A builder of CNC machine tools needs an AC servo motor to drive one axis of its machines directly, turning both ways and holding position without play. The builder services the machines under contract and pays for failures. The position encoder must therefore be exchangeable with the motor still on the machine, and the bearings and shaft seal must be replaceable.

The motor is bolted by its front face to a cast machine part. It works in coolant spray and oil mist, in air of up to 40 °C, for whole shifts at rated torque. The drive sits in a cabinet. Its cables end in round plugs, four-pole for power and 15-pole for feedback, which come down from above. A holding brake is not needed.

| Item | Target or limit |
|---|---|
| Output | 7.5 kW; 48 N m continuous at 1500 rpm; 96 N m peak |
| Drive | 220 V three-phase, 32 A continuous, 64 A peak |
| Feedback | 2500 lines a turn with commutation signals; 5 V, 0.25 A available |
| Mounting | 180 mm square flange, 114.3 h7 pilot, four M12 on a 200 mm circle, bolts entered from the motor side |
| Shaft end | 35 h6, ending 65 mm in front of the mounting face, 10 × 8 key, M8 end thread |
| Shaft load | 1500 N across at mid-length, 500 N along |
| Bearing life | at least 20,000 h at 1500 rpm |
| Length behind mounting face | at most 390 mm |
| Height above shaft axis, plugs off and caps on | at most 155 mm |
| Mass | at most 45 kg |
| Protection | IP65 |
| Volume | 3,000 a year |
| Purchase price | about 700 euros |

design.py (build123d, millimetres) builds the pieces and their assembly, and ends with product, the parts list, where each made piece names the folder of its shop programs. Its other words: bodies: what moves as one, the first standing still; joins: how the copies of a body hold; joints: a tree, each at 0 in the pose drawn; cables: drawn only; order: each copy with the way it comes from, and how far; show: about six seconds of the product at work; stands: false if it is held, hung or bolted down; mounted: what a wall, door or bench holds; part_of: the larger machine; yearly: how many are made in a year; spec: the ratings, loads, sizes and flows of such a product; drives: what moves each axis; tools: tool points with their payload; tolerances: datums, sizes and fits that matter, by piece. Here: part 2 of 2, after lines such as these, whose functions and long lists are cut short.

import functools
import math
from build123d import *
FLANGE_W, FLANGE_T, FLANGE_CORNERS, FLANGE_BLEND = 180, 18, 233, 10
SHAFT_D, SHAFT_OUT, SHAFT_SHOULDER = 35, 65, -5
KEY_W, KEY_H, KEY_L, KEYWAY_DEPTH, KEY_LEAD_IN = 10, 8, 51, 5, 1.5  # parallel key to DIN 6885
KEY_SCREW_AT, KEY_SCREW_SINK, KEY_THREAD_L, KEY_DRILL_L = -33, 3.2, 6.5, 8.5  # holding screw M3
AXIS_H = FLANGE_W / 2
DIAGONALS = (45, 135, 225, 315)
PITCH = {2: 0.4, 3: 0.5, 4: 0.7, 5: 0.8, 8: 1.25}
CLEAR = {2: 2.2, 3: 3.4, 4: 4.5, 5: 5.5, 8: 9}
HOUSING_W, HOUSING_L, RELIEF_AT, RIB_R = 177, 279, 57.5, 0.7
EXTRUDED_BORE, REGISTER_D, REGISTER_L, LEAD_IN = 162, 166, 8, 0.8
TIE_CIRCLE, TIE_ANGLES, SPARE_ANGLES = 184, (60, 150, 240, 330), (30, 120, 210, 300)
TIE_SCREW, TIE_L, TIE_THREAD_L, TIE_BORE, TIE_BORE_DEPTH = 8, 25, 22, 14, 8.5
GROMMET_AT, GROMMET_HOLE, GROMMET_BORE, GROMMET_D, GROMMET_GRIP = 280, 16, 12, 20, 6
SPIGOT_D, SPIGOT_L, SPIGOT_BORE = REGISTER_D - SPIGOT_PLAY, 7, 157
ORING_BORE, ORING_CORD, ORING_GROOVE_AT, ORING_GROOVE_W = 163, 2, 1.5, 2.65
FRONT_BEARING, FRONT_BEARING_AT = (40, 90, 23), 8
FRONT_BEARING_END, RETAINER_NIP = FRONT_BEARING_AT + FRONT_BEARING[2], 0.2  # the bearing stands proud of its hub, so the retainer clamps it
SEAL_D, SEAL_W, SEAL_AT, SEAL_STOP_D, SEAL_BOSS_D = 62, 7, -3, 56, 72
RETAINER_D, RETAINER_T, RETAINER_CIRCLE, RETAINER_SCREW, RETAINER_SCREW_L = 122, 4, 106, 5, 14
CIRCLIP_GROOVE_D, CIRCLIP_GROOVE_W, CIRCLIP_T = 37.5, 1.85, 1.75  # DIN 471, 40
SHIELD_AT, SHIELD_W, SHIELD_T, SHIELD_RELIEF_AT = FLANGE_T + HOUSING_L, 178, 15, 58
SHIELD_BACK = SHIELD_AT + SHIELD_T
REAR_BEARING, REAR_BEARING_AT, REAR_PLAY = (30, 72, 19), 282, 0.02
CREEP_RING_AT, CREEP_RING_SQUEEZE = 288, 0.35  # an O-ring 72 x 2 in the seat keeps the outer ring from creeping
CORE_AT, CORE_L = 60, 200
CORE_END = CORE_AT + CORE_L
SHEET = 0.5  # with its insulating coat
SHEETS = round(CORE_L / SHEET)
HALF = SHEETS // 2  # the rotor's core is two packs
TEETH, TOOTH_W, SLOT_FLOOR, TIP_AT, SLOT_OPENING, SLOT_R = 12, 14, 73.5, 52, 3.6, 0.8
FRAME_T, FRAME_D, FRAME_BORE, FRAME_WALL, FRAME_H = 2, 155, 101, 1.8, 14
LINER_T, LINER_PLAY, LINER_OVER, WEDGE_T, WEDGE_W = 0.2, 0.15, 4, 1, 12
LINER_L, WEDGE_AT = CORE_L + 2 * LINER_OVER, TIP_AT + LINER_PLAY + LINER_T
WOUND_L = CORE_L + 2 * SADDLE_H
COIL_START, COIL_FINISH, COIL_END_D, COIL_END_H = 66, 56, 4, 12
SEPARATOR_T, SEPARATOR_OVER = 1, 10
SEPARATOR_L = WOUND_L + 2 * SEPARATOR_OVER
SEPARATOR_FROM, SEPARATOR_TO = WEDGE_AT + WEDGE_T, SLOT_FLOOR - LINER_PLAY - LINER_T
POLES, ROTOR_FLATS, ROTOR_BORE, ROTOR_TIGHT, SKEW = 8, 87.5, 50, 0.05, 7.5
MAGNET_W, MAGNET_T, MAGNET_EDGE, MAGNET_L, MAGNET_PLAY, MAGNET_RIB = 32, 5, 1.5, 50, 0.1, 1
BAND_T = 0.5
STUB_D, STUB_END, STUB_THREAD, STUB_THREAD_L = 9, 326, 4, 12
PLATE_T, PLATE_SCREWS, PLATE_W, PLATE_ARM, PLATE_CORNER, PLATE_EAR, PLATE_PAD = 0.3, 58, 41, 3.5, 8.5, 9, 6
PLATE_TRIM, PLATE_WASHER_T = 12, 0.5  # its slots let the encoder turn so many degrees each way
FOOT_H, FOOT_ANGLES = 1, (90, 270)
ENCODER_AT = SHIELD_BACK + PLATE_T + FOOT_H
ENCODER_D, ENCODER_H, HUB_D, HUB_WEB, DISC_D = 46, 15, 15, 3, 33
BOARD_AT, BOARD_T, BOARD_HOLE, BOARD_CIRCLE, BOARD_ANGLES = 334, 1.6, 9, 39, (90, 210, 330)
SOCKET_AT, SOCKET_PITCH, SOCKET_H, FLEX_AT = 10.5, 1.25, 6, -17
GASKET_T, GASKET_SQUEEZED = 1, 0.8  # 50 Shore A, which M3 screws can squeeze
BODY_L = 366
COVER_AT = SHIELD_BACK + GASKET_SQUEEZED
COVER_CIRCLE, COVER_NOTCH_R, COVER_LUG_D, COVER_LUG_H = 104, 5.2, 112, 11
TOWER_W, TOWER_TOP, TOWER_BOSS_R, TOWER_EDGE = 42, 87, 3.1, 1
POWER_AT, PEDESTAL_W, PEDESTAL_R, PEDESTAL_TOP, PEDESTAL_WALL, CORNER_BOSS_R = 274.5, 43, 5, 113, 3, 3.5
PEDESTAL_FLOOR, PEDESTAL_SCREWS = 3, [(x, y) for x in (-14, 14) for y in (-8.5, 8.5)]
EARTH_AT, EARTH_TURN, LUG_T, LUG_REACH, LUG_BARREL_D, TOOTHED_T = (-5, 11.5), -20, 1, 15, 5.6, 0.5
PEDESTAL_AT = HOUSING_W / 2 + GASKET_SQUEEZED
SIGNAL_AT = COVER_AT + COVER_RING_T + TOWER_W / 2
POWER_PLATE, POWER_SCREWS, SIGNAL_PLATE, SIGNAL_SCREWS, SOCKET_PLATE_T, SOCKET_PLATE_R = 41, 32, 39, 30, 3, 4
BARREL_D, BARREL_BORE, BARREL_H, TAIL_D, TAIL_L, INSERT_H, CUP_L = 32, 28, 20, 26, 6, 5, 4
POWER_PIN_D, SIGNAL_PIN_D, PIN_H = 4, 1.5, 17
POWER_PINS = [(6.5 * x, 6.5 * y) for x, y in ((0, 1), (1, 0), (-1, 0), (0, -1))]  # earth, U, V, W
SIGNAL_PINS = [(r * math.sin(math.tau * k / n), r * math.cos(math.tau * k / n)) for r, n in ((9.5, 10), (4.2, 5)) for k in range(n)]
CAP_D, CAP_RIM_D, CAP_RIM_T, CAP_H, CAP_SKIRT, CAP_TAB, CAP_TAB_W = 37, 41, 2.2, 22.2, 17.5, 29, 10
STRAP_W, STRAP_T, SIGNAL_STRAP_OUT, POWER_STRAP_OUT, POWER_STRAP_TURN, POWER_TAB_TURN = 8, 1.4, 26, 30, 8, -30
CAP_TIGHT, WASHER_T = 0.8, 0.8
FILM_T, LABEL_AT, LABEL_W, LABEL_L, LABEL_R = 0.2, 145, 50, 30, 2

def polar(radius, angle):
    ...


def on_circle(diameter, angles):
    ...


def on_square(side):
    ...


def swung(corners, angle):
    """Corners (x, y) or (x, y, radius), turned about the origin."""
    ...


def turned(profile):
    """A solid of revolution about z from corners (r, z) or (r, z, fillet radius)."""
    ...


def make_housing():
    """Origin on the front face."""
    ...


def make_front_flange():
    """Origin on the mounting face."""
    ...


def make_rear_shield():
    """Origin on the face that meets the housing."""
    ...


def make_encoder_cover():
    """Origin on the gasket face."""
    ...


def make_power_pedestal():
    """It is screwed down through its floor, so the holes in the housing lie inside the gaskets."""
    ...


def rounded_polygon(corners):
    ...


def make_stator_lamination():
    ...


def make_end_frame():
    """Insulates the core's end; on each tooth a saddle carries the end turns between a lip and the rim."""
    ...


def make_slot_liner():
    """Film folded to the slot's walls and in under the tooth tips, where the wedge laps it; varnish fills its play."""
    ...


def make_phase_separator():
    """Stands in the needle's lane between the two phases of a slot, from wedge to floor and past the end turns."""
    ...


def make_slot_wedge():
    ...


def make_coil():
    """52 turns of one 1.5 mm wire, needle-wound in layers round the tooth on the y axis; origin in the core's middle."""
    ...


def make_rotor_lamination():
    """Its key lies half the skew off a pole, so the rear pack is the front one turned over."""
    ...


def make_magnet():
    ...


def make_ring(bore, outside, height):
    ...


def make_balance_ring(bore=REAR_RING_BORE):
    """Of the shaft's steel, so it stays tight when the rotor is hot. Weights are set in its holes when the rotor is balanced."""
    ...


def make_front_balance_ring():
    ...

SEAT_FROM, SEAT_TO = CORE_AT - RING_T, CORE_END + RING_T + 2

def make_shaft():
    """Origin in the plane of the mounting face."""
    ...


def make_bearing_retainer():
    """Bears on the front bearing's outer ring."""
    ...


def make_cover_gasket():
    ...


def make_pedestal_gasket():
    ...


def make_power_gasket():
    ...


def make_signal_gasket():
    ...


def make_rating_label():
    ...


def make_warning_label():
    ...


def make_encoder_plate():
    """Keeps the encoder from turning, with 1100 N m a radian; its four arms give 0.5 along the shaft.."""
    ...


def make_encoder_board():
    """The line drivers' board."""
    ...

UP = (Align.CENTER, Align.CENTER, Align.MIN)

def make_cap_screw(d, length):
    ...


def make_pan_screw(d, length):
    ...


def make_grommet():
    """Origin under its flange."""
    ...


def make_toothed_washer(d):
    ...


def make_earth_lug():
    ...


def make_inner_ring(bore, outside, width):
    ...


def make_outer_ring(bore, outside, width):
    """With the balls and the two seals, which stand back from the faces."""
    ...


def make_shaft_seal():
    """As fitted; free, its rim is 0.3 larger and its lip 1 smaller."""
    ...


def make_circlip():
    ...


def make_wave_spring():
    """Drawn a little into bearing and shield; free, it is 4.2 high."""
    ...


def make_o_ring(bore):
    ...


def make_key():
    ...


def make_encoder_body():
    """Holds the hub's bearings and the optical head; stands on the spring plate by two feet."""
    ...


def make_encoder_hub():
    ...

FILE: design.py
def make_harness_plug():
    """The board's keyed 15-way socket with the harness plug in it."""
    with BuildPart() as plug:
        Box(14 * SOCKET_PITCH + 4.5, 4.2, SOCKET_H - 1.8, align=UP)
        Box(14 * SOCKET_PITCH + 2.5, 3, SOCKET_H, align=UP)
        with Locations((0, 2.2, 2)):
            Box(6, 1.6, SOCKET_H - 2, align=UP)
    return plug.part


def make_receptacle(plate, screws, pins, pin_d):
    """Shell and insert of a round receptacle; origin under its plate."""
    with BuildPart() as shell:
        with BuildSketch():
            RectangleRounded(plate, plate, SOCKET_PLATE_R)
            with Locations(on_square(screws)):
                Circle(CLEAR[3] / 2, mode=Mode.SUBTRACT)
        extrude(amount=SOCKET_PLATE_T)
        fillet(shell.faces().sort_by(Axis.Z)[-1].outer_wire().edges(), 0.6)
        top = SOCKET_PLATE_T + BARREL_H
        add(turned([(0, -TAIL_L), (TAIL_D / 2, -TAIL_L), (TAIL_D / 2, 0), (BARREL_D / 2, 0), (BARREL_D / 2, top - 0.6), (BARREL_D / 2 - 0.6, top),
                    (BARREL_BORE / 2, top), (BARREL_BORE / 2, INSERT_H), (0, INSERT_H)]))
        with Locations((0, BARREL_BORE / 2, INSERT_H)):  # the key that clocks the plug
            Box(2.5, 2.6, top - INSERT_H - 1, align=UP)
        with Locations(pins):
            Cylinder(pin_d / 2, 4 * TAIL_L, mode=Mode.SUBTRACT)
    return shell.part


def make_pin(d):
    return turned([(0, -TAIL_L - CUP_L), (d / 2, -TAIL_L - CUP_L), (d / 2, PIN_H, 0.45 * d), (0, PIN_H)])


def make_dust_cap(strap_out, tab_turn=0):
    """Cap, pull tab, and a strap to a ring round the barrel; origin on the receptacle's plate."""
    r, body, rim, under = BARREL_D / 2, CAP_D / 2, CAP_RIM_D / 2, CAP_H - CAP_RIM_T
    grip = r - CAP_TIGHT / 2
    with BuildPart() as cap:
        add(turned([(grip, CAP_H - CAP_SKIRT + 1), (r + 0.3, CAP_H - CAP_SKIRT), (body, CAP_H - CAP_SKIRT, 0.8), (body, under), (rim, under, 0.6), (rim, CAP_H, 1), (r + 0.5, CAP_H),
                    (r, CAP_H - 0.6), (r - 0.8, CAP_H - 0.6), (r - 1.3, CAP_H), (0, CAP_H), (0, BARREL_H), (grip, BARREL_H)]))
        add(make_ring(2 * grip, CAP_D - 1.4, STRAP_T))
        with BuildSketch(Plane.XY.offset(under + 0.3)):
            tab = [(body - 1, -0.8 * CAP_TAB_W), (CAP_TAB, -0.4 * CAP_TAB_W, 4), (CAP_TAB, 0.4 * CAP_TAB_W, 4), (body - 1, 0.8 * CAP_TAB_W)]
            add(rounded_polygon(swung(tab, tab_turn)))
        extrude(amount=CAP_RIM_T - 0.6)
        with BuildSketch(Plane.XZ):
            with BuildLine():
                for inset in (0, STRAP_T):
                    ThreePointArc((-r - 1, inset), (inset - strap_out, CAP_H / 2), (-r - 1, CAP_H - 0.3 - inset))
                Line((-r - 1, 0), (-r - 1, STRAP_T))
                Line((-r - 1, CAP_H - 0.3), (-r - 1, CAP_H - 0.3 - STRAP_T))
            make_face()
        extrude(amount=STRAP_W / 2, both=True)
    return cap.part


# ---- Places
MOTOR = Location((0, 0, AXIS_H), (90, 0, 0))
OVER = Rot(0, 180, 0)
CORE_MIDDLE = CORE_AT + CORE_L / 2
EARTH_BASE = PEDESTAL_AT + PEDESTAL_FLOOR
POWER_BASE, SIGNAL_BASE = PEDESTAL_TOP + GASKET_SQUEEZED, TOWER_TOP + GASKET_SQUEEZED
SQUEEZE = (GASKET_T - GASKET_SQUEEZED) / 2
ORING_AT = ORING_GROOVE_AT + ORING_GROOVE_W / 2
TOOTH_ANGLES = [360 * k / TEETH for k in range(TEETH)]
SLOT_ANGLES = [a + 180 / TEETH for a in TOOTH_ANGLES]
# Four rows of magnets; the two in front and the two behind are offset by the skew
MAGNET_PLACES = [(CORE_AT + row * MAGNET_L, 360 * k / POLES + (SKEW / 2 if row < 2 else -SKEW / 2)) for row in range(4) for k in range(POLES)]


def at(depth, x=0, y=0, turn=0):
    """On the motor's axis, or beside it."""
    return MOTOR * Location((x, y, depth), (0, 0, turn))


def on_top(depth, height, x=0, y=0, turn=0):
    """Upright, at that height over the axis."""
    return Location((x, y - depth, AXIS_H + height), (0, 0, turn))


if __name__ == "__main__":
    stator_lamination, rotor_lamination, magnet = make_stator_lamination(), make_rotor_lamination(), make_magnet()
    end_frame, slot_liner, slot_wedge, coil = make_end_frame(), make_slot_liner(), make_slot_wedge(), make_coil()
    phase_separator, o_ring = make_phase_separator(), make_o_ring(ORING_BORE)
    plate_washer, shell_washer = make_ring(3.2, 7, PLATE_WASHER_T), make_toothed_washer(3)
    tie_screw, retainer_screw = make_cap_screw(TIE_SCREW, TIE_L), make_cap_screw(RETAINER_SCREW, RETAINER_SCREW_L)
    cover_screw, short_screw = make_pan_screw(3, 20), make_pan_screw(3, 10)
    plate_screw, encoder_screw, spring_washer = make_pan_screw(3, 6), make_pan_screw(2, 5), make_ring(3.1, 6.2, WASHER_T)
    power_pin, signal_pin = make_pin(POWER_PIN_D), make_pin(SIGNAL_PIN_D)
    cover_screws = [at(COVER_AT + COVER_LUG_H, x, y) for x, y in on_circle(COVER_CIRCLE, DIAGONALS)]
    power_screws = [on_top(POWER_AT, POWER_BASE + SOCKET_PLATE_T, x, y) for x, y in on_square(POWER_SCREWS)]
    signal_screws = [on_top(SIGNAL_AT, SIGNAL_BASE + SOCKET_PLATE_T, x, y) for x, y in on_square(SIGNAL_SCREWS)]
    pedestal_screws = [on_top(POWER_AT, PEDESTAL_AT + PEDESTAL_FLOOR, x, y) for x, y in PEDESTAL_SCREWS]
    plate_screws = [at(SHIELD_BACK + PLATE_T, x, y) for x, y in on_circle(PLATE_SCREWS, (0, 180))]
    on_washer, earth = Pos(0, 0, WASHER_T), on_top(POWER_AT, EARTH_BASE, *EARTH_AT, EARTH_TURN - 90)
    assembly = Compound(children=[
        at(FLANGE_T) * make_housing(),  # Housing-1
        at(0) * make_front_flange(),  # Front flange-1
        at(SHIELD_AT) * make_rear_shield(),  # Rear shield-1
        at(COVER_AT) * make_encoder_cover(),  # Encoder cover-1
        on_top(POWER_AT, PEDESTAL_AT) * make_power_pedestal(),  # Power pedestal-1
        *[at(CORE_AT + k * SHEET) * stator_lamination for k in range(SHEETS)],  # Stator lamination
        *[place * end_frame for place in (at(CORE_AT) * OVER, at(CORE_END))],  # End frame
        *[at(CORE_AT - LINER_OVER, turn=a) * slot_liner for a in SLOT_ANGLES],  # Slot liner
        *[at(CORE_MIDDLE, turn=a) * Location((0, WEDGE_AT, 0), (-90, 0, 0)) * slot_wedge for a in SLOT_ANGLES],  # Slot wedge
        *[at(CORE_MIDDLE, turn=a) * coil for a in TOOTH_ANGLES],  # Stator coil
        *[at(CORE_MIDDLE, turn=a) * Location((SEPARATOR_T / 2, (SEPARATOR_FROM + SEPARATOR_TO) / 2, 0), (-90, -90, 0)) * phase_separator for a in SLOT_ANGLES],  # Phase separator
        at(0) * make_shaft(),  # Shaft-1
        *[at(CORE_AT + k * SHEET) * rotor_lamination if k < HALF else at(CORE_AT + (k + 1) * SHEET) * OVER * rotor_lamination for k in range(SHEETS)],  # Rotor lamination
        *[at(depth, turn=a) * Pos(0, ROTOR_FLATS / 2) * magnet for depth, a in MAGNET_PLACES],  # Rotor magnet
        at(CORE_AT) * make_ring(ROTOR_FLATS + 2 * MAGNET_T, ROTOR_FLATS + 2 * (MAGNET_T + BAND_T), CORE_L),  # Rotor band-1
        at(SEAT_FROM) * make_front_balance_ring(),  # Front balance ring-1
        at(CORE_END) * make_balance_ring(),  # Balance ring-1
        at(-SHAFT_OUT, y=SHAFT_D / 2 - KEYWAY_DEPTH) * make_key(),  # Key-1
        on_top(KEY_SCREW_AT, SHAFT_D / 2 - KEYWAY_DEPTH + KEY_H - KEY_SCREW_SINK) * make_cap_screw(3, 10),  # Key screw-1
        at(FRONT_BEARING_AT) * make_inner_ring(*FRONT_BEARING),  # Front bearing inner-1
        at(FRONT_BEARING_AT) * make_outer_ring(*FRONT_BEARING),  # Front bearing outer-1
        at(REAR_BEARING_AT) * make_inner_ring(*REAR_BEARING),  # Rear bearing inner-1
        at(REAR_BEARING_AT) * make_outer_ring(*REAR_BEARING),  # Rear bearing outer-1
        at(FRONT_BEARING_END) * make_bearing_retainer(),  # Bearing retainer-1
        *[at(FRONT_BEARING_END + RETAINER_T, x, y) * retainer_screw for x, y in on_circle(RETAINER_CIRCLE, DIAGONALS)],  # Retainer screw
        at(FRONT_BEARING_AT - CIRCLIP_T) * make_circlip(),  # Circlip-1
        at(SEAL_AT) * make_shaft_seal(),  # Shaft seal-1
        at(REAR_BEARING_AT + REAR_BEARING[2]) * make_wave_spring(),  # Wave spring-1
        *[at(depth) * o_ring for depth in (FLANGE_T + ORING_AT, SHIELD_AT - ORING_AT)],  # O-ring
        at(CREEP_RING_AT) * make_o_ring(REAR_BEARING[1]),  # Bearing O-ring-1
        *[at(TIE_BORE_DEPTH, x, y) * OVER * tie_screw for x, y in on_circle(TIE_CIRCLE, TIE_ANGLES)],  # End screw
        *[at(SHIELD_BACK - TIE_BORE_DEPTH, x, y) * tie_screw for x, y in on_circle(TIE_CIRCLE, TIE_ANGLES)],  # End screw
        at(ENCODER_AT) * make_encoder_body(),  # Encoder body-1
        at(ENCODER_AT) * make_encoder_hub(),  # Encoder hub-1
        at(ENCODER_AT + ENCODER_H + 1) * make_ring(HUB_D, DISC_D, 1),  # Code disc-1
        at(SHIELD_BACK) * make_encoder_plate(),  # Encoder plate-1
        at(STUB_END + HUB_WEB) * make_cap_screw(STUB_THREAD, 12),  # Hub screw-1
        *[place * plate_washer for place in plate_screws],  # Plate washer
        *[place * Pos(0, 0, PLATE_WASHER_T) * plate_screw for place in plate_screws],  # Plate screw
        at(BOARD_AT) * make_encoder_board(),  # Encoder board-1
        at(BOARD_AT + BOARD_T, y=SOCKET_AT) * make_harness_plug(),  # Harness plug-1
        *[at(BOARD_AT + BOARD_T, x, y) * encoder_screw for x, y in on_circle(BOARD_CIRCLE, BOARD_ANGLES)],  # Encoder screw
        *[at(SHIELD_BACK, x, y) * OVER * encoder_screw for x, y in on_circle(BOARD_CIRCLE, FOOT_ANGLES)],  # Encoder screw
        at(SHIELD_BACK - SQUEEZE) * make_cover_gasket(),  # Cover gasket-1
        on_top(POWER_AT, HOUSING_W / 2 - SQUEEZE) * make_pedestal_gasket(),  # Pedestal gasket-1
        on_top(POWER_AT, PEDESTAL_TOP - SQUEEZE) * make_power_gasket(),  # Power gasket-1
        on_top(SIGNAL_AT, TOWER_TOP - SQUEEZE) * make_signal_gasket(),  # Signal gasket-1
        on_top(GROMMET_AT, HOUSING_W / 2) * make_grommet(),  # Grommet-1
        earth * make_toothed_washer(4),  # Toothed washer-1
        earth * Pos(0, 0, TOOTHED_T) * make_earth_lug(),  # Earth lug-1
        earth * Pos(0, 0, TOOTHED_T + LUG_T) * make_pan_screw(4, 12),  # Earth screw-1
        on_top(POWER_AT, POWER_BASE) * make_receptacle(POWER_PLATE, POWER_SCREWS, POWER_PINS, POWER_PIN_D),  # Power receptacle-1
        *[on_top(POWER_AT, POWER_BASE, x, y) * power_pin for x, y in POWER_PINS],  # Power pin
        on_top(SIGNAL_AT, SIGNAL_BASE) * make_receptacle(SIGNAL_PLATE, SIGNAL_SCREWS, SIGNAL_PINS, SIGNAL_PIN_D),  # Signal receptacle-1
        *[on_top(SIGNAL_AT, SIGNAL_BASE, x, y) * signal_pin for x, y in SIGNAL_PINS],  # Signal pin
        *[place * spring_washer for place in cover_screws + signal_screws + pedestal_screws],  # Spring washer
        *[place * shell_washer for place in power_screws],  # Shell washer
        *[place * on_washer * cover_screw for place in cover_screws],  # Cover screw
        *[place * on_washer * short_screw for place in pedestal_screws],  # Pedestal screw
        *[place * Pos(0, 0, TOOTHED_T) * short_screw for place in power_screws],  # Receptacle screw
        *[place * on_washer * short_screw for place in signal_screws],  # Receptacle screw
        on_top(POWER_AT, POWER_BASE + SOCKET_PLATE_T, turn=POWER_STRAP_TURN) * make_dust_cap(POWER_STRAP_OUT, POWER_TAB_TURN - POWER_STRAP_TURN),  # Power cap-1
        on_top(SIGNAL_AT, SIGNAL_BASE + SOCKET_PLATE_T) * make_dust_cap(SIGNAL_STRAP_OUT),  # Signal cap-1
        on_top(LABEL_AT, HOUSING_W / 2) * make_rating_label(),  # Rating label-1
        at(BODY_L) * make_warning_label(),  # Warning label-1
    ])


def spot(x, y, depth):
    return [x, -depth, AXIS_H + y]


def way(x, y, depth):
    return [x, -depth, y]


COIL_ENDS = CORE_MIDDLE + WOUND_L / 2 + COIL_END_H
LEAD_D, LEAD_PITCH, LEAD_BEND, LEAD_R = 4.5, 4.6, 14, 74  # the power leads run round the end turns on LEAD_R
SLACK_AT, SLACK_TEETH = 288, 1.5  # each runs so many teeth past its coil and doubles back: a loop that pays out through the grommet
LINK_D, LINK_TWIST = 3.5, 2.6  # the links of the three phases are plaited on this radius
BRAID_T, BRAID_BEND, BRAID_R = 2, 6.5, 13.5
LOOP_END, LOOP_AT, LOOP_R = -25, 353.5, 4.5  # the harness's spare loop lets the cover come off before it is unplugged


def round_the_axis(radius, tooth, depth, sense=1):
    """A cable's point and direction behind the end turns; tooth counts from the top one."""
    angle = 90 + 360 * tooth / TEETH
    return spot(*polar(radius, angle), depth), way(*polar(sense, angle + 90), 0)


def lead(d, finish, *points):
    return {"d": d, "finish": finish, "through": [["frame", *p] for p in points]}


def phase_link(tooth, finish):
    """A sleeved link over the rear end turns, from one coil's start to the start of its phase's next coil."""
    twist = [polar(LINK_TWIST, 120 * k) for k in range(4)]
    return lead(LINK_D, finish, *[round_the_axis(COIL_START - out, tooth + k, COIL_ENDS + LINK_TWIST - back) for k, (back, out) in enumerate(twist)])


def star_link(tooth):
    return lead(LINK_D, "white silicone", *[round_the_axis(COIL_FINISH, tooth + k, COIL_ENDS) for k in (0, 1)])


def phase_lead(pin, tooth, finish):
    """From its pin down through the grommet, round the end turns past its coil, and back through a loop to the coil's start."""
    sense, layer = math.copysign(1, tooth), LEAD_PITCH * (pin[0] == 0)  # the middle lead lies behind the other two
    x, depth, reach = math.copysign(LEAD_PITCH / 2, pin[0]) * bool(pin[0]), GROMMET_AT - 0.4 * LEAD_PITCH + layer, LEAD_R + LEAD_BEND
    turn, far = math.asin((LEAD_BEND - sense * x) / reach), tooth + sense * SLACK_TEETH
    cup, hole = spot(pin[0], POWER_BASE - TAIL_L - CUP_L, POWER_AT - pin[1]), spot(x, reach * math.cos(turn), depth)
    halfway = [(a + b) / 2 for a, b in zip(cup, hole)], [(b - a) * k for a, b, k in zip(cup, hole, (2.2, 2.2, 1))]
    start, middle, loop = sense * turn * TEETH / math.tau, LEAD_R - LEAD_BEND, SLACK_AT + layer
    outward = [round_the_axis(LEAD_R, start, depth, sense), *[round_the_axis(LEAD_R, sense * (k + SLACK_TEETH), loop, sense) for k in range(abs(tooth) + 1)]]
    tip, = swung([(-sense * LEAD_BEND, middle)], far * 360 / TEETH)
    return lead(LEAD_D, finish, (cup, way(0, -1, 0)), halfway, (hole, way(0, -1, 0)), *outward,
                (spot(*tip, loop), way(*polar(-1, 90 + far * 360 / TEETH), 0)), round_the_axis(middle - LEAD_BEND, far, loop, -sense),
                round_the_axis(COIL_START, tooth, COIL_ENDS + 1, -sense))


def earth_lead():
    """A flat braid that lies in one loose turn round the phase leads, between pin 1 and the lug."""
    (x, y), cup, along = POWER_PINS[0], POWER_BASE - TAIL_L - CUP_L, polar(1, EARTH_TURN)
    mouth = [a + LUG_REACH * b for a, b in zip(EARTH_AT, along)]
    low = cup - BRAID_BEND
    points = [((x, y), cup, (0, 0, -1)), ((x - BRAID_BEND, y), low, (-1, 0, 0)),
              *[(polar(BRAID_R, a), low, (*polar(1, a + 90), 0)) for a in (180, 255, 330)],
              (mouth, EARTH_BASE + TOOTHED_T + LUG_BARREL_D / 2, (-along[0], -along[1], 0))]
    return lead(BRAID_T, "#7fae2e silicone", *[(spot(x, height, POWER_AT - y), list(heading)) for (x, y), height, heading in points])


def harness_wire(k, pin):
    x, plug, down, up, forward = (k - 7) * SOCKET_PITCH, BOARD_AT + BOARD_T + SOCKET_H, way(0, -1, 0), way(0, 1, 0), way(0, 0, -1)
    return lead(0.9, WIRE_COLOURS[k % len(WIRE_COLOURS)], (spot(pin[0], SIGNAL_BASE - TAIL_L - CUP_L, SIGNAL_AT - pin[1]), down),
                (spot(x, -LOOP_END, LOOP_AT + LOOP_R), down), (spot(x, LOOP_END, LOOP_AT + LOOP_R), down), (spot(x, LOOP_END - LOOP_R, LOOP_AT), forward),
                (spot(x, LOOP_END, LOOP_AT - LOOP_R), up), (spot(x, SOCKET_AT - 7, LOOP_AT - LOOP_R), up), (spot(x, SOCKET_AT, plug), forward))


def copies(name, count, first=1):
    return [f"{name}-{k}" for k in range(first, count + 1)]


def made(folder, material, finish, **more):
    return {"folder": folder, "material": material, "finish": finish, **more}


def bought(name, material, finish, grams, **more):
    return {"bought": name, "material": material, "finish": finish, "grams": grams, **more}


def put(names, side=None, travel=None, **more):
    return {"put": names if isinstance(names, list) else [names], **({"from": side, "travel": travel} if side else {}), **more}


def stacked(sheets):
    return [put(sheets[0]), *[put(sheet, REAR, 5) for sheet in sheets[1:]]]


PHASES = {-1: "red silicone", 1: "yellow silicone", 3: "blue silicone"}  # U, V and W, by the tooth of the coil that each lead goes to
WIRE_COLOURS = [f"{colour} plastic" for colour in ("grey", "red", "black", "blue", "green", "yellow", "brown", "white")]
FRONT, REAR, ABOVE = [0, 1, 0], [0, -1, 0], [0, 0, 1]
STATOR_SHEETS, ROTOR_SHEETS, MAGNETS = copies("Stator lamination", SHEETS), copies("Rotor lamination", SHEETS), copies("Rotor magnet", len(MAGNET_PLACES))
ROTOR_PACKS = {"front pack": ROTOR_SHEETS[:HALF], "rear pack": ROTOR_SHEETS[HALF:]}
COILS, LINERS, WEDGES = copies("Stator coil", TEETH), copies("Slot liner", TEETH), copies("Slot wedge", TEETH)
SEPARATORS = copies("Phase separator", TEETH)
ENCODER = "optical encoder 2500 lines with UVW tracks, hollow shaft 9 with a flat, 5 V 0.05 A, 105 C"
POWER_SOCKET = "round receptacle, barrel 32, screws on a 32 square, 4 pins, pin 1 joined to the shell, 500 V 50 A, IP65"
SIGNAL_SOCKET = "round receptacle, barrel 32, screws on a 30 square, 15 pins, 5 A, IP65"
BLACK = "#0e0e10 paint"
SPIGOT_LANDS = (ORING_GROOVE_AT / 2, SPIGOT_L - 2 * LEAD_IN)  # on either side of the O-ring

product = {
    "name": "AC servo motor, 180 mm flange, 7.5 kW, 48 N m",
    "yearly": 3000,
    "part_of": "CNC machine",
    "stands": False,
    "mounted": ["Front flange-1"],
    "pieces": {
        "Housing": made("housing", "aluminium 6063-T6", BLACK),
        "Front flange": made("front_flange", "cast iron", BLACK),  # its machined faces are masked and stay bright
        "Rear shield": made("rear_shield", "aluminium A356", BLACK),
        "Encoder cover": made("encoder_cover", "aluminium A380", BLACK),
        "Power pedestal": made("power_pedestal", "aluminium A380", BLACK),
        "Stator lamination": made("stator_lamination", "electrical steel M400-50A", "steel"),
        "Rotor lamination": made("rotor_lamination", "electrical steel M400-50A", "steel"),
        "End frame": made("end_frame", "PBT-GF30 V0", "#e4dcc4 plastic"),
        "Slot liner": made("slot_liner", "PET", "white plastic", flexible=True),
        "Slot wedge": made("slot_wedge", "PET", "white plastic", flexible=True),
        "Phase separator": made("phase_separator", "PET", "white plastic", flexible=True),
        "Shaft": made("shaft", "steel C45", "steel"),
        "Balance ring": made("balance_ring", "steel C45", "steel"),
        "Front balance ring": made("front_balance_ring", "steel C45", "steel"),
        "Bearing retainer": made("bearing_retainer", "mild steel S235", "zinc steel"),
        "Cover gasket": made("cover_gasket", "rubber NBR", "black rubber"),
        "Pedestal gasket": made("pedestal_gasket", "rubber NBR", "black rubber"),
        "Power gasket": made("power_gasket", "rubber NBR", "black rubber"),
        "Signal gasket": made("signal_gasket", "rubber NBR", "black rubber"),
        "Rating label": made("rating_label", "PET", "#b4b6c4 plastic"),
        "Warning label": made("warning_label", "PET", "#d8c040 plastic"),
        "Encoder plate": made("encoder_plate", "stainless spring steel 301", "stainless steel", flexible=True),
        "Encoder board": made("encoder_board", "FR4", "green plastic"),
        # Wire and tape are bought, and wound in place by the maker; each coil is drawn as one solid
        "Stator coil": bought("enamelled copper winding wire 1.5 mm, grade 2, class B, 52 turns", "copper", "copper", 398),
        "Rotor magnet": bought("NdFeB N38SH motor magnet, loaf 32 x 5 x 50, nickel plated", "NdFeB", "nickel", 47),
        "Rotor band": bought("glass fibre banding tape with epoxy, 0.5 thick", "glass fibre", "#c2ad72 plastic", 58),
        "Key": bought("parallel key DIN 6885 10 x 8 x 51, one end round and one chamfered, drilled for a holding screw", "steel C45", "steel", 31),
        "Front bearing inner": bought("ball bearing 6308-2RS, 40 x 90 x 23", "bearing steel 100Cr6", "steel", 220),
        "Front bearing outer": bought("ball bearing 6308-2RS, 40 x 90 x 23", "bearing steel 100Cr6", "steel", 420),
        "Rear bearing inner": bought("ball bearing 6306-2RS, 30 x 72 x 19", "bearing steel 100Cr6", "steel", 120),
        "Rear bearing outer": bought("ball bearing 6306-2RS, 30 x 72 x 19", "bearing steel 100Cr6", "steel", 230),
        "Circlip": bought("circlip DIN 471 40 x 1.75", "spring steel", "blackened steel", 6, flexible=True),
        "Shaft seal": bought("radial shaft seal TC 40 x 62 x 7, NBR", "rubber NBR", "black rubber", 18),
        "Wave spring": bought("wave spring washer 71 x 62 x 0.8 for a 72 bearing, 4.2 high, 200 N at 3", "spring steel", "blackened steel", 6, flexible=True),
        "O-ring": {"bought": "ORING 163x2", "material": "rubber NBR"},
        "Bearing O-ring": {"bought": "ORING 72x2", "material": "rubber NBR"},
        "Grommet": bought("push-in rubber grommet, bore 12, for a 16 hole in a 6 wall", "rubber NBR", "black rubber", 1.5),
        "End screw": {"bought": "ISO4762 M8x25", "finish": "blackened steel"},
        "Retainer screw": {"bought": "ISO4762 M5x14"},
        "Key screw": {"bought": "ISO4762 M3x10"},
        "Hub screw": {"bought": "ISO4762 M4x12"},
        "Plate washer": {"bought": "ISO7089 M3"},
        "Plate screw": {"bought": "ISO7045 M3x6"},
        "Encoder screw": {"bought": "ISO7045 M2x5"},
        "Earth screw": {"bought": "ISO7045 M4x12"},
        "Cover screw": {"bought": "ISO7045 M3x20", "finish": "nickel"},
        "Pedestal screw": {"bought": "ISO7045 M3x10", "finish": "nickel"},
        "Receptacle screw": {"bought": "ISO7045 M3x10", "finish": "nickel"},
        "Spring washer": bought("spring washer DIN 127 M3", "spring steel", "nickel", 0.1),
        "Toothed washer": bought("toothed lock washer DIN 6797 M4", "spring steel", "zinc steel", 0.1),
        "Shell washer": bought("toothed lock washer DIN 6797 M3", "spring steel", "nickel", 0.05),
        "Earth lug": bought("ring terminal M4, 6 mm2", "copper", "tin", 1.5),
        "Encoder body": bought(ENCODER, "aluminium", "aluminium", 60, threads=[
            {"male": False, "d": 2, "pitch": PITCH[2], "from": [x, y, mouth], "to": [x, y, mouth + deep]}
            for angles, mouth, deep in ((BOARD_ANGLES, BOARD_AT - ENCODER_AT, -6), (FOOT_ANGLES, -FOOT_H, 6)) for x, y in on_circle(BOARD_CIRCLE, angles)]),
        "Encoder hub": bought(ENCODER, "brass", "brass", 19),
        "Code disc": bought(ENCODER, "glass", "clear", 2),
        # Only the socket is soldered; the plug latches in it and pulls out. Both are drawn as one
        "Harness plug": bought("JST GH 15-way socket and plug, 1.25 mm", "PA6", "white plastic", 1),
        "Power receptacle": bought(POWER_SOCKET, "zinc", "#121214 paint", 60),
        "Power pin": bought(POWER_SOCKET, "brass", "nickel", 3),
        "Signal receptacle": bought(SIGNAL_SOCKET, "zinc", "#121214 paint", 55),
        "Signal pin": bought(SIGNAL_SOCKET, "brass", "gold", 0.4),
        "Power cap": bought("dust cap with strap for the power receptacle, barrel 32", "TPE", "#161618 rubber", 9),
        "Signal cap": bought("dust cap with strap for the signal receptacle, barrel 32", "TPE", "#1e1e24 rubber", 9),
    },
    "bodies": {
        "frame": ["Housing-1"],
        "rotor": ["Shaft-1", *ROTOR_SHEETS, *MAGNETS, "Rotor band-1", "Front balance ring-1", "Balance ring-1", "Key-1", "Key screw-1",
                  "Front bearing inner-1", "Rear bearing inner-1", "Circlip-1", "Encoder hub-1", "Code disc-1", "Hub screw-1"],
    },
    "joins": [
        # Laser seams run along the grooves in the stator's back, and along the ribs of the two rotor packs
        *[[a, b, "weld"] for pack in (STATOR_SHEETS, *ROTOR_PACKS.values()) for a, b in zip(pack, pack[1:])],
        *[[sheet, "Housing-1", "press"] for sheet in (STATOR_SHEETS[0], STATOR_SHEETS[-1])],
        [STATOR_SHEETS[HALF], "Housing-1", "glue"],
        *[[sheet, "Shaft-1", "press"] for pack in ROTOR_PACKS.values() for sheet in (pack[0], pack[-1])],
        *[[name, "Shaft-1", "press"] for name in ("Front balance ring-1", "Balance ring-1", "Front bearing inner-1", "Rear bearing inner-1")],
        *[[name, ROTOR_SHEETS[round((depth - CORE_AT + MAGNET_L / 2) / SHEET)], "glue"] for name, (depth, _) in zip(MAGNETS, MAGNET_PLACES)],
        ["Rotor band-1", MAGNETS[0], "glue"],
        *[[name, STATOR_SHEETS[HALF - 1], "glue"] for name in LINERS],
        *[[name, liner, "glue"] for names in (COILS, WEDGES, SEPARATORS) for name, liner in zip(names, LINERS)],
        ["End frame-1", STATOR_SHEETS[0], "glue"], ["End frame-2", STATOR_SHEETS[-1], "glue"],
        ["Circlip-1", "Shaft-1", "snap"], ["Grommet-1", "Housing-1", "snap"],
        ["Shaft seal-1", "Front flange-1", "press"],
        ["Harness plug-1", "Encoder board-1", "solder"],
        ["Power cap-1", "Power receptacle-1", "press"], ["Signal cap-1", "Signal receptacle-1", "press"],
        ["Rating label-1", "Housing-1", "glue"], ["Warning label-1", "Encoder cover-1", "glue"],
    ],
    "joints": [{"name": "shaft", "type": "hinge", "on": "frame", "moves": "rotor", "at": spot(0, 0, 0), "axis": FRONT}],
    "drives": [{"joint": "shaft", "by": [COILS[0], MAGNETS[0]], "rated": 48, "peak": 96, "speed": 1500 * 6, "brake": False}],
    "tools": [{"on": "Shaft-1", "at": spot(0, 0, -SHAFT_OUT / 2), "payload_kg": 0}],
    # Power: the outside drive gives 220 V, three phases, 32 A rated and 64 A peak, to pins 2 (U), 3 (V) and 4 (W) of the power receptacle.
    #   A 6 mm2 lead goes to one coil of each phase, links put its four coils in parallel, and all twelve finishes meet in the star.
    #   Each lead has a free loop behind the end turns, which pays out 50 to lift the receptacle for soldering, with the motor open or shut.
    #   Pin 1 is earth and is joined to the shell. A sleeved 6 mm2 braid, 72 long, goes to a lug on the pedestal's floor, whose own screw is
    #   tapped into the housing; the lug's seat, the pedestal's pad and the band under it are bare, and toothed washers bite the shell.
    #   Links and lead ends are brazed, sleeved and laced to the end turns; the cord isn't drawn
    # Feedback: the drive gives 5 V, 0.25 A to pins 2 and 3 of the signal receptacle; pin 1 is the shield, pins 4 to 15 are A, B, Z, U, V, W
    #   and their complements. Fifteen wires go to J1 of the encoder board, and a flat lead from its J2 to the optical head.
    #   The head takes 50 mA, the two drivers 6 mA, and the six pairs 26 mA each into the drive's 120 ohm.
    # There is no brake, fan, fuse or temperature sensor: the drive trips on overcurrent and overload, and the stop button acts on it.
    #   Its overload limit must be set to the motor's 29.2 A, not left at the drive's own 32 A
    "cables": [
        *[phase_lead(pin, tooth, finish) for pin, (tooth, finish) in zip(POWER_PINS[1:], PHASES.items())],
        *[phase_link(tooth + 3 * k, finish) for tooth, finish in PHASES.items() for k in range(3)],
        *[star_link(tooth) for tooth in range(TEETH - 1)],
        earth_lead(),
        *[harness_wire(k, pin) for k, pin in enumerate(sorted(SIGNAL_PINS))],
        lead(0.3, "#c87818 plastic", (spot(0, -21, BOARD_AT - 3), way(0, -1, 0)), (spot(0, -25.5, BOARD_AT - 0.5), way(0, 0, 1)),
             (spot(0, FLEX_AT - 3, BOARD_AT + BOARD_T + 0.3), way(0, 1, 0))),
    ],
    "order": [
        put("Housing-1"),

        {"group": "stator", "steps": [
            *stacked(STATOR_SHEETS),
            put("End frame-1", FRONT, 5),
            put("End frame-2", REAR, 5),
            put(LINERS, REAR, LINER_L + FRAME_H),
            put(COILS, in_place="wound"),
            put(WEDGES, REAR, SEPARATOR_L),
            put(SEPARATORS, REAR, SEPARATOR_L + 1),
        ]},
        # Core and bond room are coated with epoxy, whose excess runs into the weld grooves. The housing is at 120 C, which leaves 0.3 at the lands;
        # the groove of the top tooth goes under the grommet's hole within 3 degrees, and both are cured standing upright
        put("@stator", REAR, 260),
        put("Grommet-1", ABOVE, 10),
        put("Pedestal gasket-1", ABOVE, 15),
        put("Power pedestal-1", ABOVE, 15),
        put(copies("Spring washer", 12, 9), ABOVE, 25),
        put(copies("Pedestal screw", 4), ABOVE, 35),
        put("Toothed washer-1", ABOVE, 25),
        put("Earth lug-1", ABOVE, 25),
        put("Earth screw-1", ABOVE, 35),
        put("Power gasket-1", ABOVE, 10),
        # The leads are soldered with the receptacle lifted, then drawn back into their loops from the open rear end
        put(["Power receptacle-1", *copies("Power pin", len(POWER_PINS))], ABOVE, 40),
        put(copies("Shell washer", 4), ABOVE, 25),
        put(copies("Receptacle screw", 4), ABOVE, 35),
        {"group": "flange", "steps": [
            put("Front flange-1"),
            put(["Front bearing inner-1", "Front bearing outer-1"], REAR, 30),
            put("Bearing retainer-1", REAR, 10),
            put(copies("Retainer screw", 4), REAR, 20),
            put("O-ring-1", REAR, 25),
        ]},
        {"group": "rotor", "steps": [
            put("Shaft-1"),
            put("Front balance ring-1", REAR, 280),  # rings and packs go on at 250 C, and slide home
            *[step for name, pack in ROTOR_PACKS.items() for step in ({"group": name, "steps": stacked(pack)}, put(f"@{name}", REAR, STUB_END - CORE_AT + 1))],
            put("Balance ring-1", REAR, 70),
            *[put(MAGNETS[k::POLES][row], way(*polar(1, 90 + MAGNET_PLACES[row * POLES + k][1]), 0), 15) for row in range(4) for k in range(POLES)],
            put("Rotor band-1", in_place="wound"),
            put(["Rear bearing inner-1", "Rear bearing outer-1"], REAR, 50),
            put("@flange", FRONT, 110),
            put("Circlip-1", FRONT, 80),
        ]},
        put("@rotor", FRONT, 310),
        put(copies("End screw", 4), FRONT, 40),
        {"group": "shield", "steps": [
            put("Rear shield-1"),
            put("Wave spring-1", FRONT, 30),
            put("O-ring-2", FRONT, 20),
            put("Bearing O-ring-1", FRONT, 15),
        ]},
        put("@shield", REAR, 50),
        put(copies("End screw", 8, 5), REAR, 40),
        put("Shaft seal-1", FRONT, 75),
        {"group": "board", "steps": [put("Encoder board-1"), put("Harness plug-1", REAR, 10)]},
        {"group": "encoder", "steps": [
            put(["Encoder body-1", "Encoder hub-1", "Code disc-1"]),
            put("Encoder plate-1", FRONT, 10),
            put(copies("Encoder screw", 5, 4), FRONT, 15),
            put("@board", REAR, 10),
            put(copies("Encoder screw", 3), REAR, 15),
        ]},
        put("@encoder", REAR, 20),
        put("Hub screw-1", REAR, 25),  # through the board's middle hole
        put(copies("Plate washer", 2), REAR, 30),
        # Phasing: a direct current from U to V and W locks the rotor; the powered encoder is turned in its slots to the edge of Z and U, and screwed down
        put(copies("Plate screw", 2), REAR, 30),
        put("Cover gasket-1", REAR, 35),
        {"group": "cover", "steps": [
            put("Encoder cover-1"),
            put("Signal gasket-1", ABOVE, 10),
            put(["Signal receptacle-1", *copies("Signal pin", len(SIGNAL_PINS))], ABOVE, 20),
            put(copies("Spring washer", 8, 5), ABOVE, 25),
            put(copies("Receptacle screw", 8, 5), ABOVE, 35),
        ]},
        put("@cover", REAR, 35),  # the harness is plugged in first
        put(copies("Spring washer", 4), REAR, 50),
        put(copies("Cover screw", 4), REAR, 65),
        put("Key-1", ABOVE, 15),
        put("Key screw-1", ABOVE, 20),
        put("Rating label-1", ABOVE, 10),
        put("Warning label-1", REAR, 10),
        put(["Power cap-1", "Signal cap-1"], ABOVE, 25),
    ],
    "show": [
        {"move": {"shaft": 90}, "seconds": 0.8},
        {"move": {"shaft": 180}, "seconds": 0.8},
        {"move": {"shaft": 1260}, "seconds": 2.6, "steady": True},
        {"move": {"shaft": 720}, "seconds": 1.8},
    ],
    "tolerances": {
        "Housing": {"features": [{"at": [REGISTER_D / 2, 0, z], "size": "JS7"} for z in (REGISTER_L / 2, HOUSING_L - REGISTER_L / 2)]},
        "Front flange": {"features": [{"at": [SPIGOT_D / 2, 0, FLANGE_T + z], "size": "js6"} for z in SPIGOT_LANDS]},
        "Rear shield": {"features": [{"at": [SPIGOT_D / 2, 0, -z], "size": "js6"} for z in SPIGOT_LANDS]},
    },
    "spec": {
        "size": [FLANGE_W, BODY_L + SHAFT_OUT, None],
        "grams": 43000,
        "volts": 220,
        "watts": 7500,
        "ip": 65,
        "mates": [["Front flange-1", "PCD 200"], ["Shaft-1", "M8"]],
        "loads": [{"joint": "shaft", "newton_metres": 96}, {"on": "Shaft-1", "newtons": 1500, "way": [0, 0, -1], "at": spot(0, 0, -SHAFT_OUT / 2)}],
    },
}
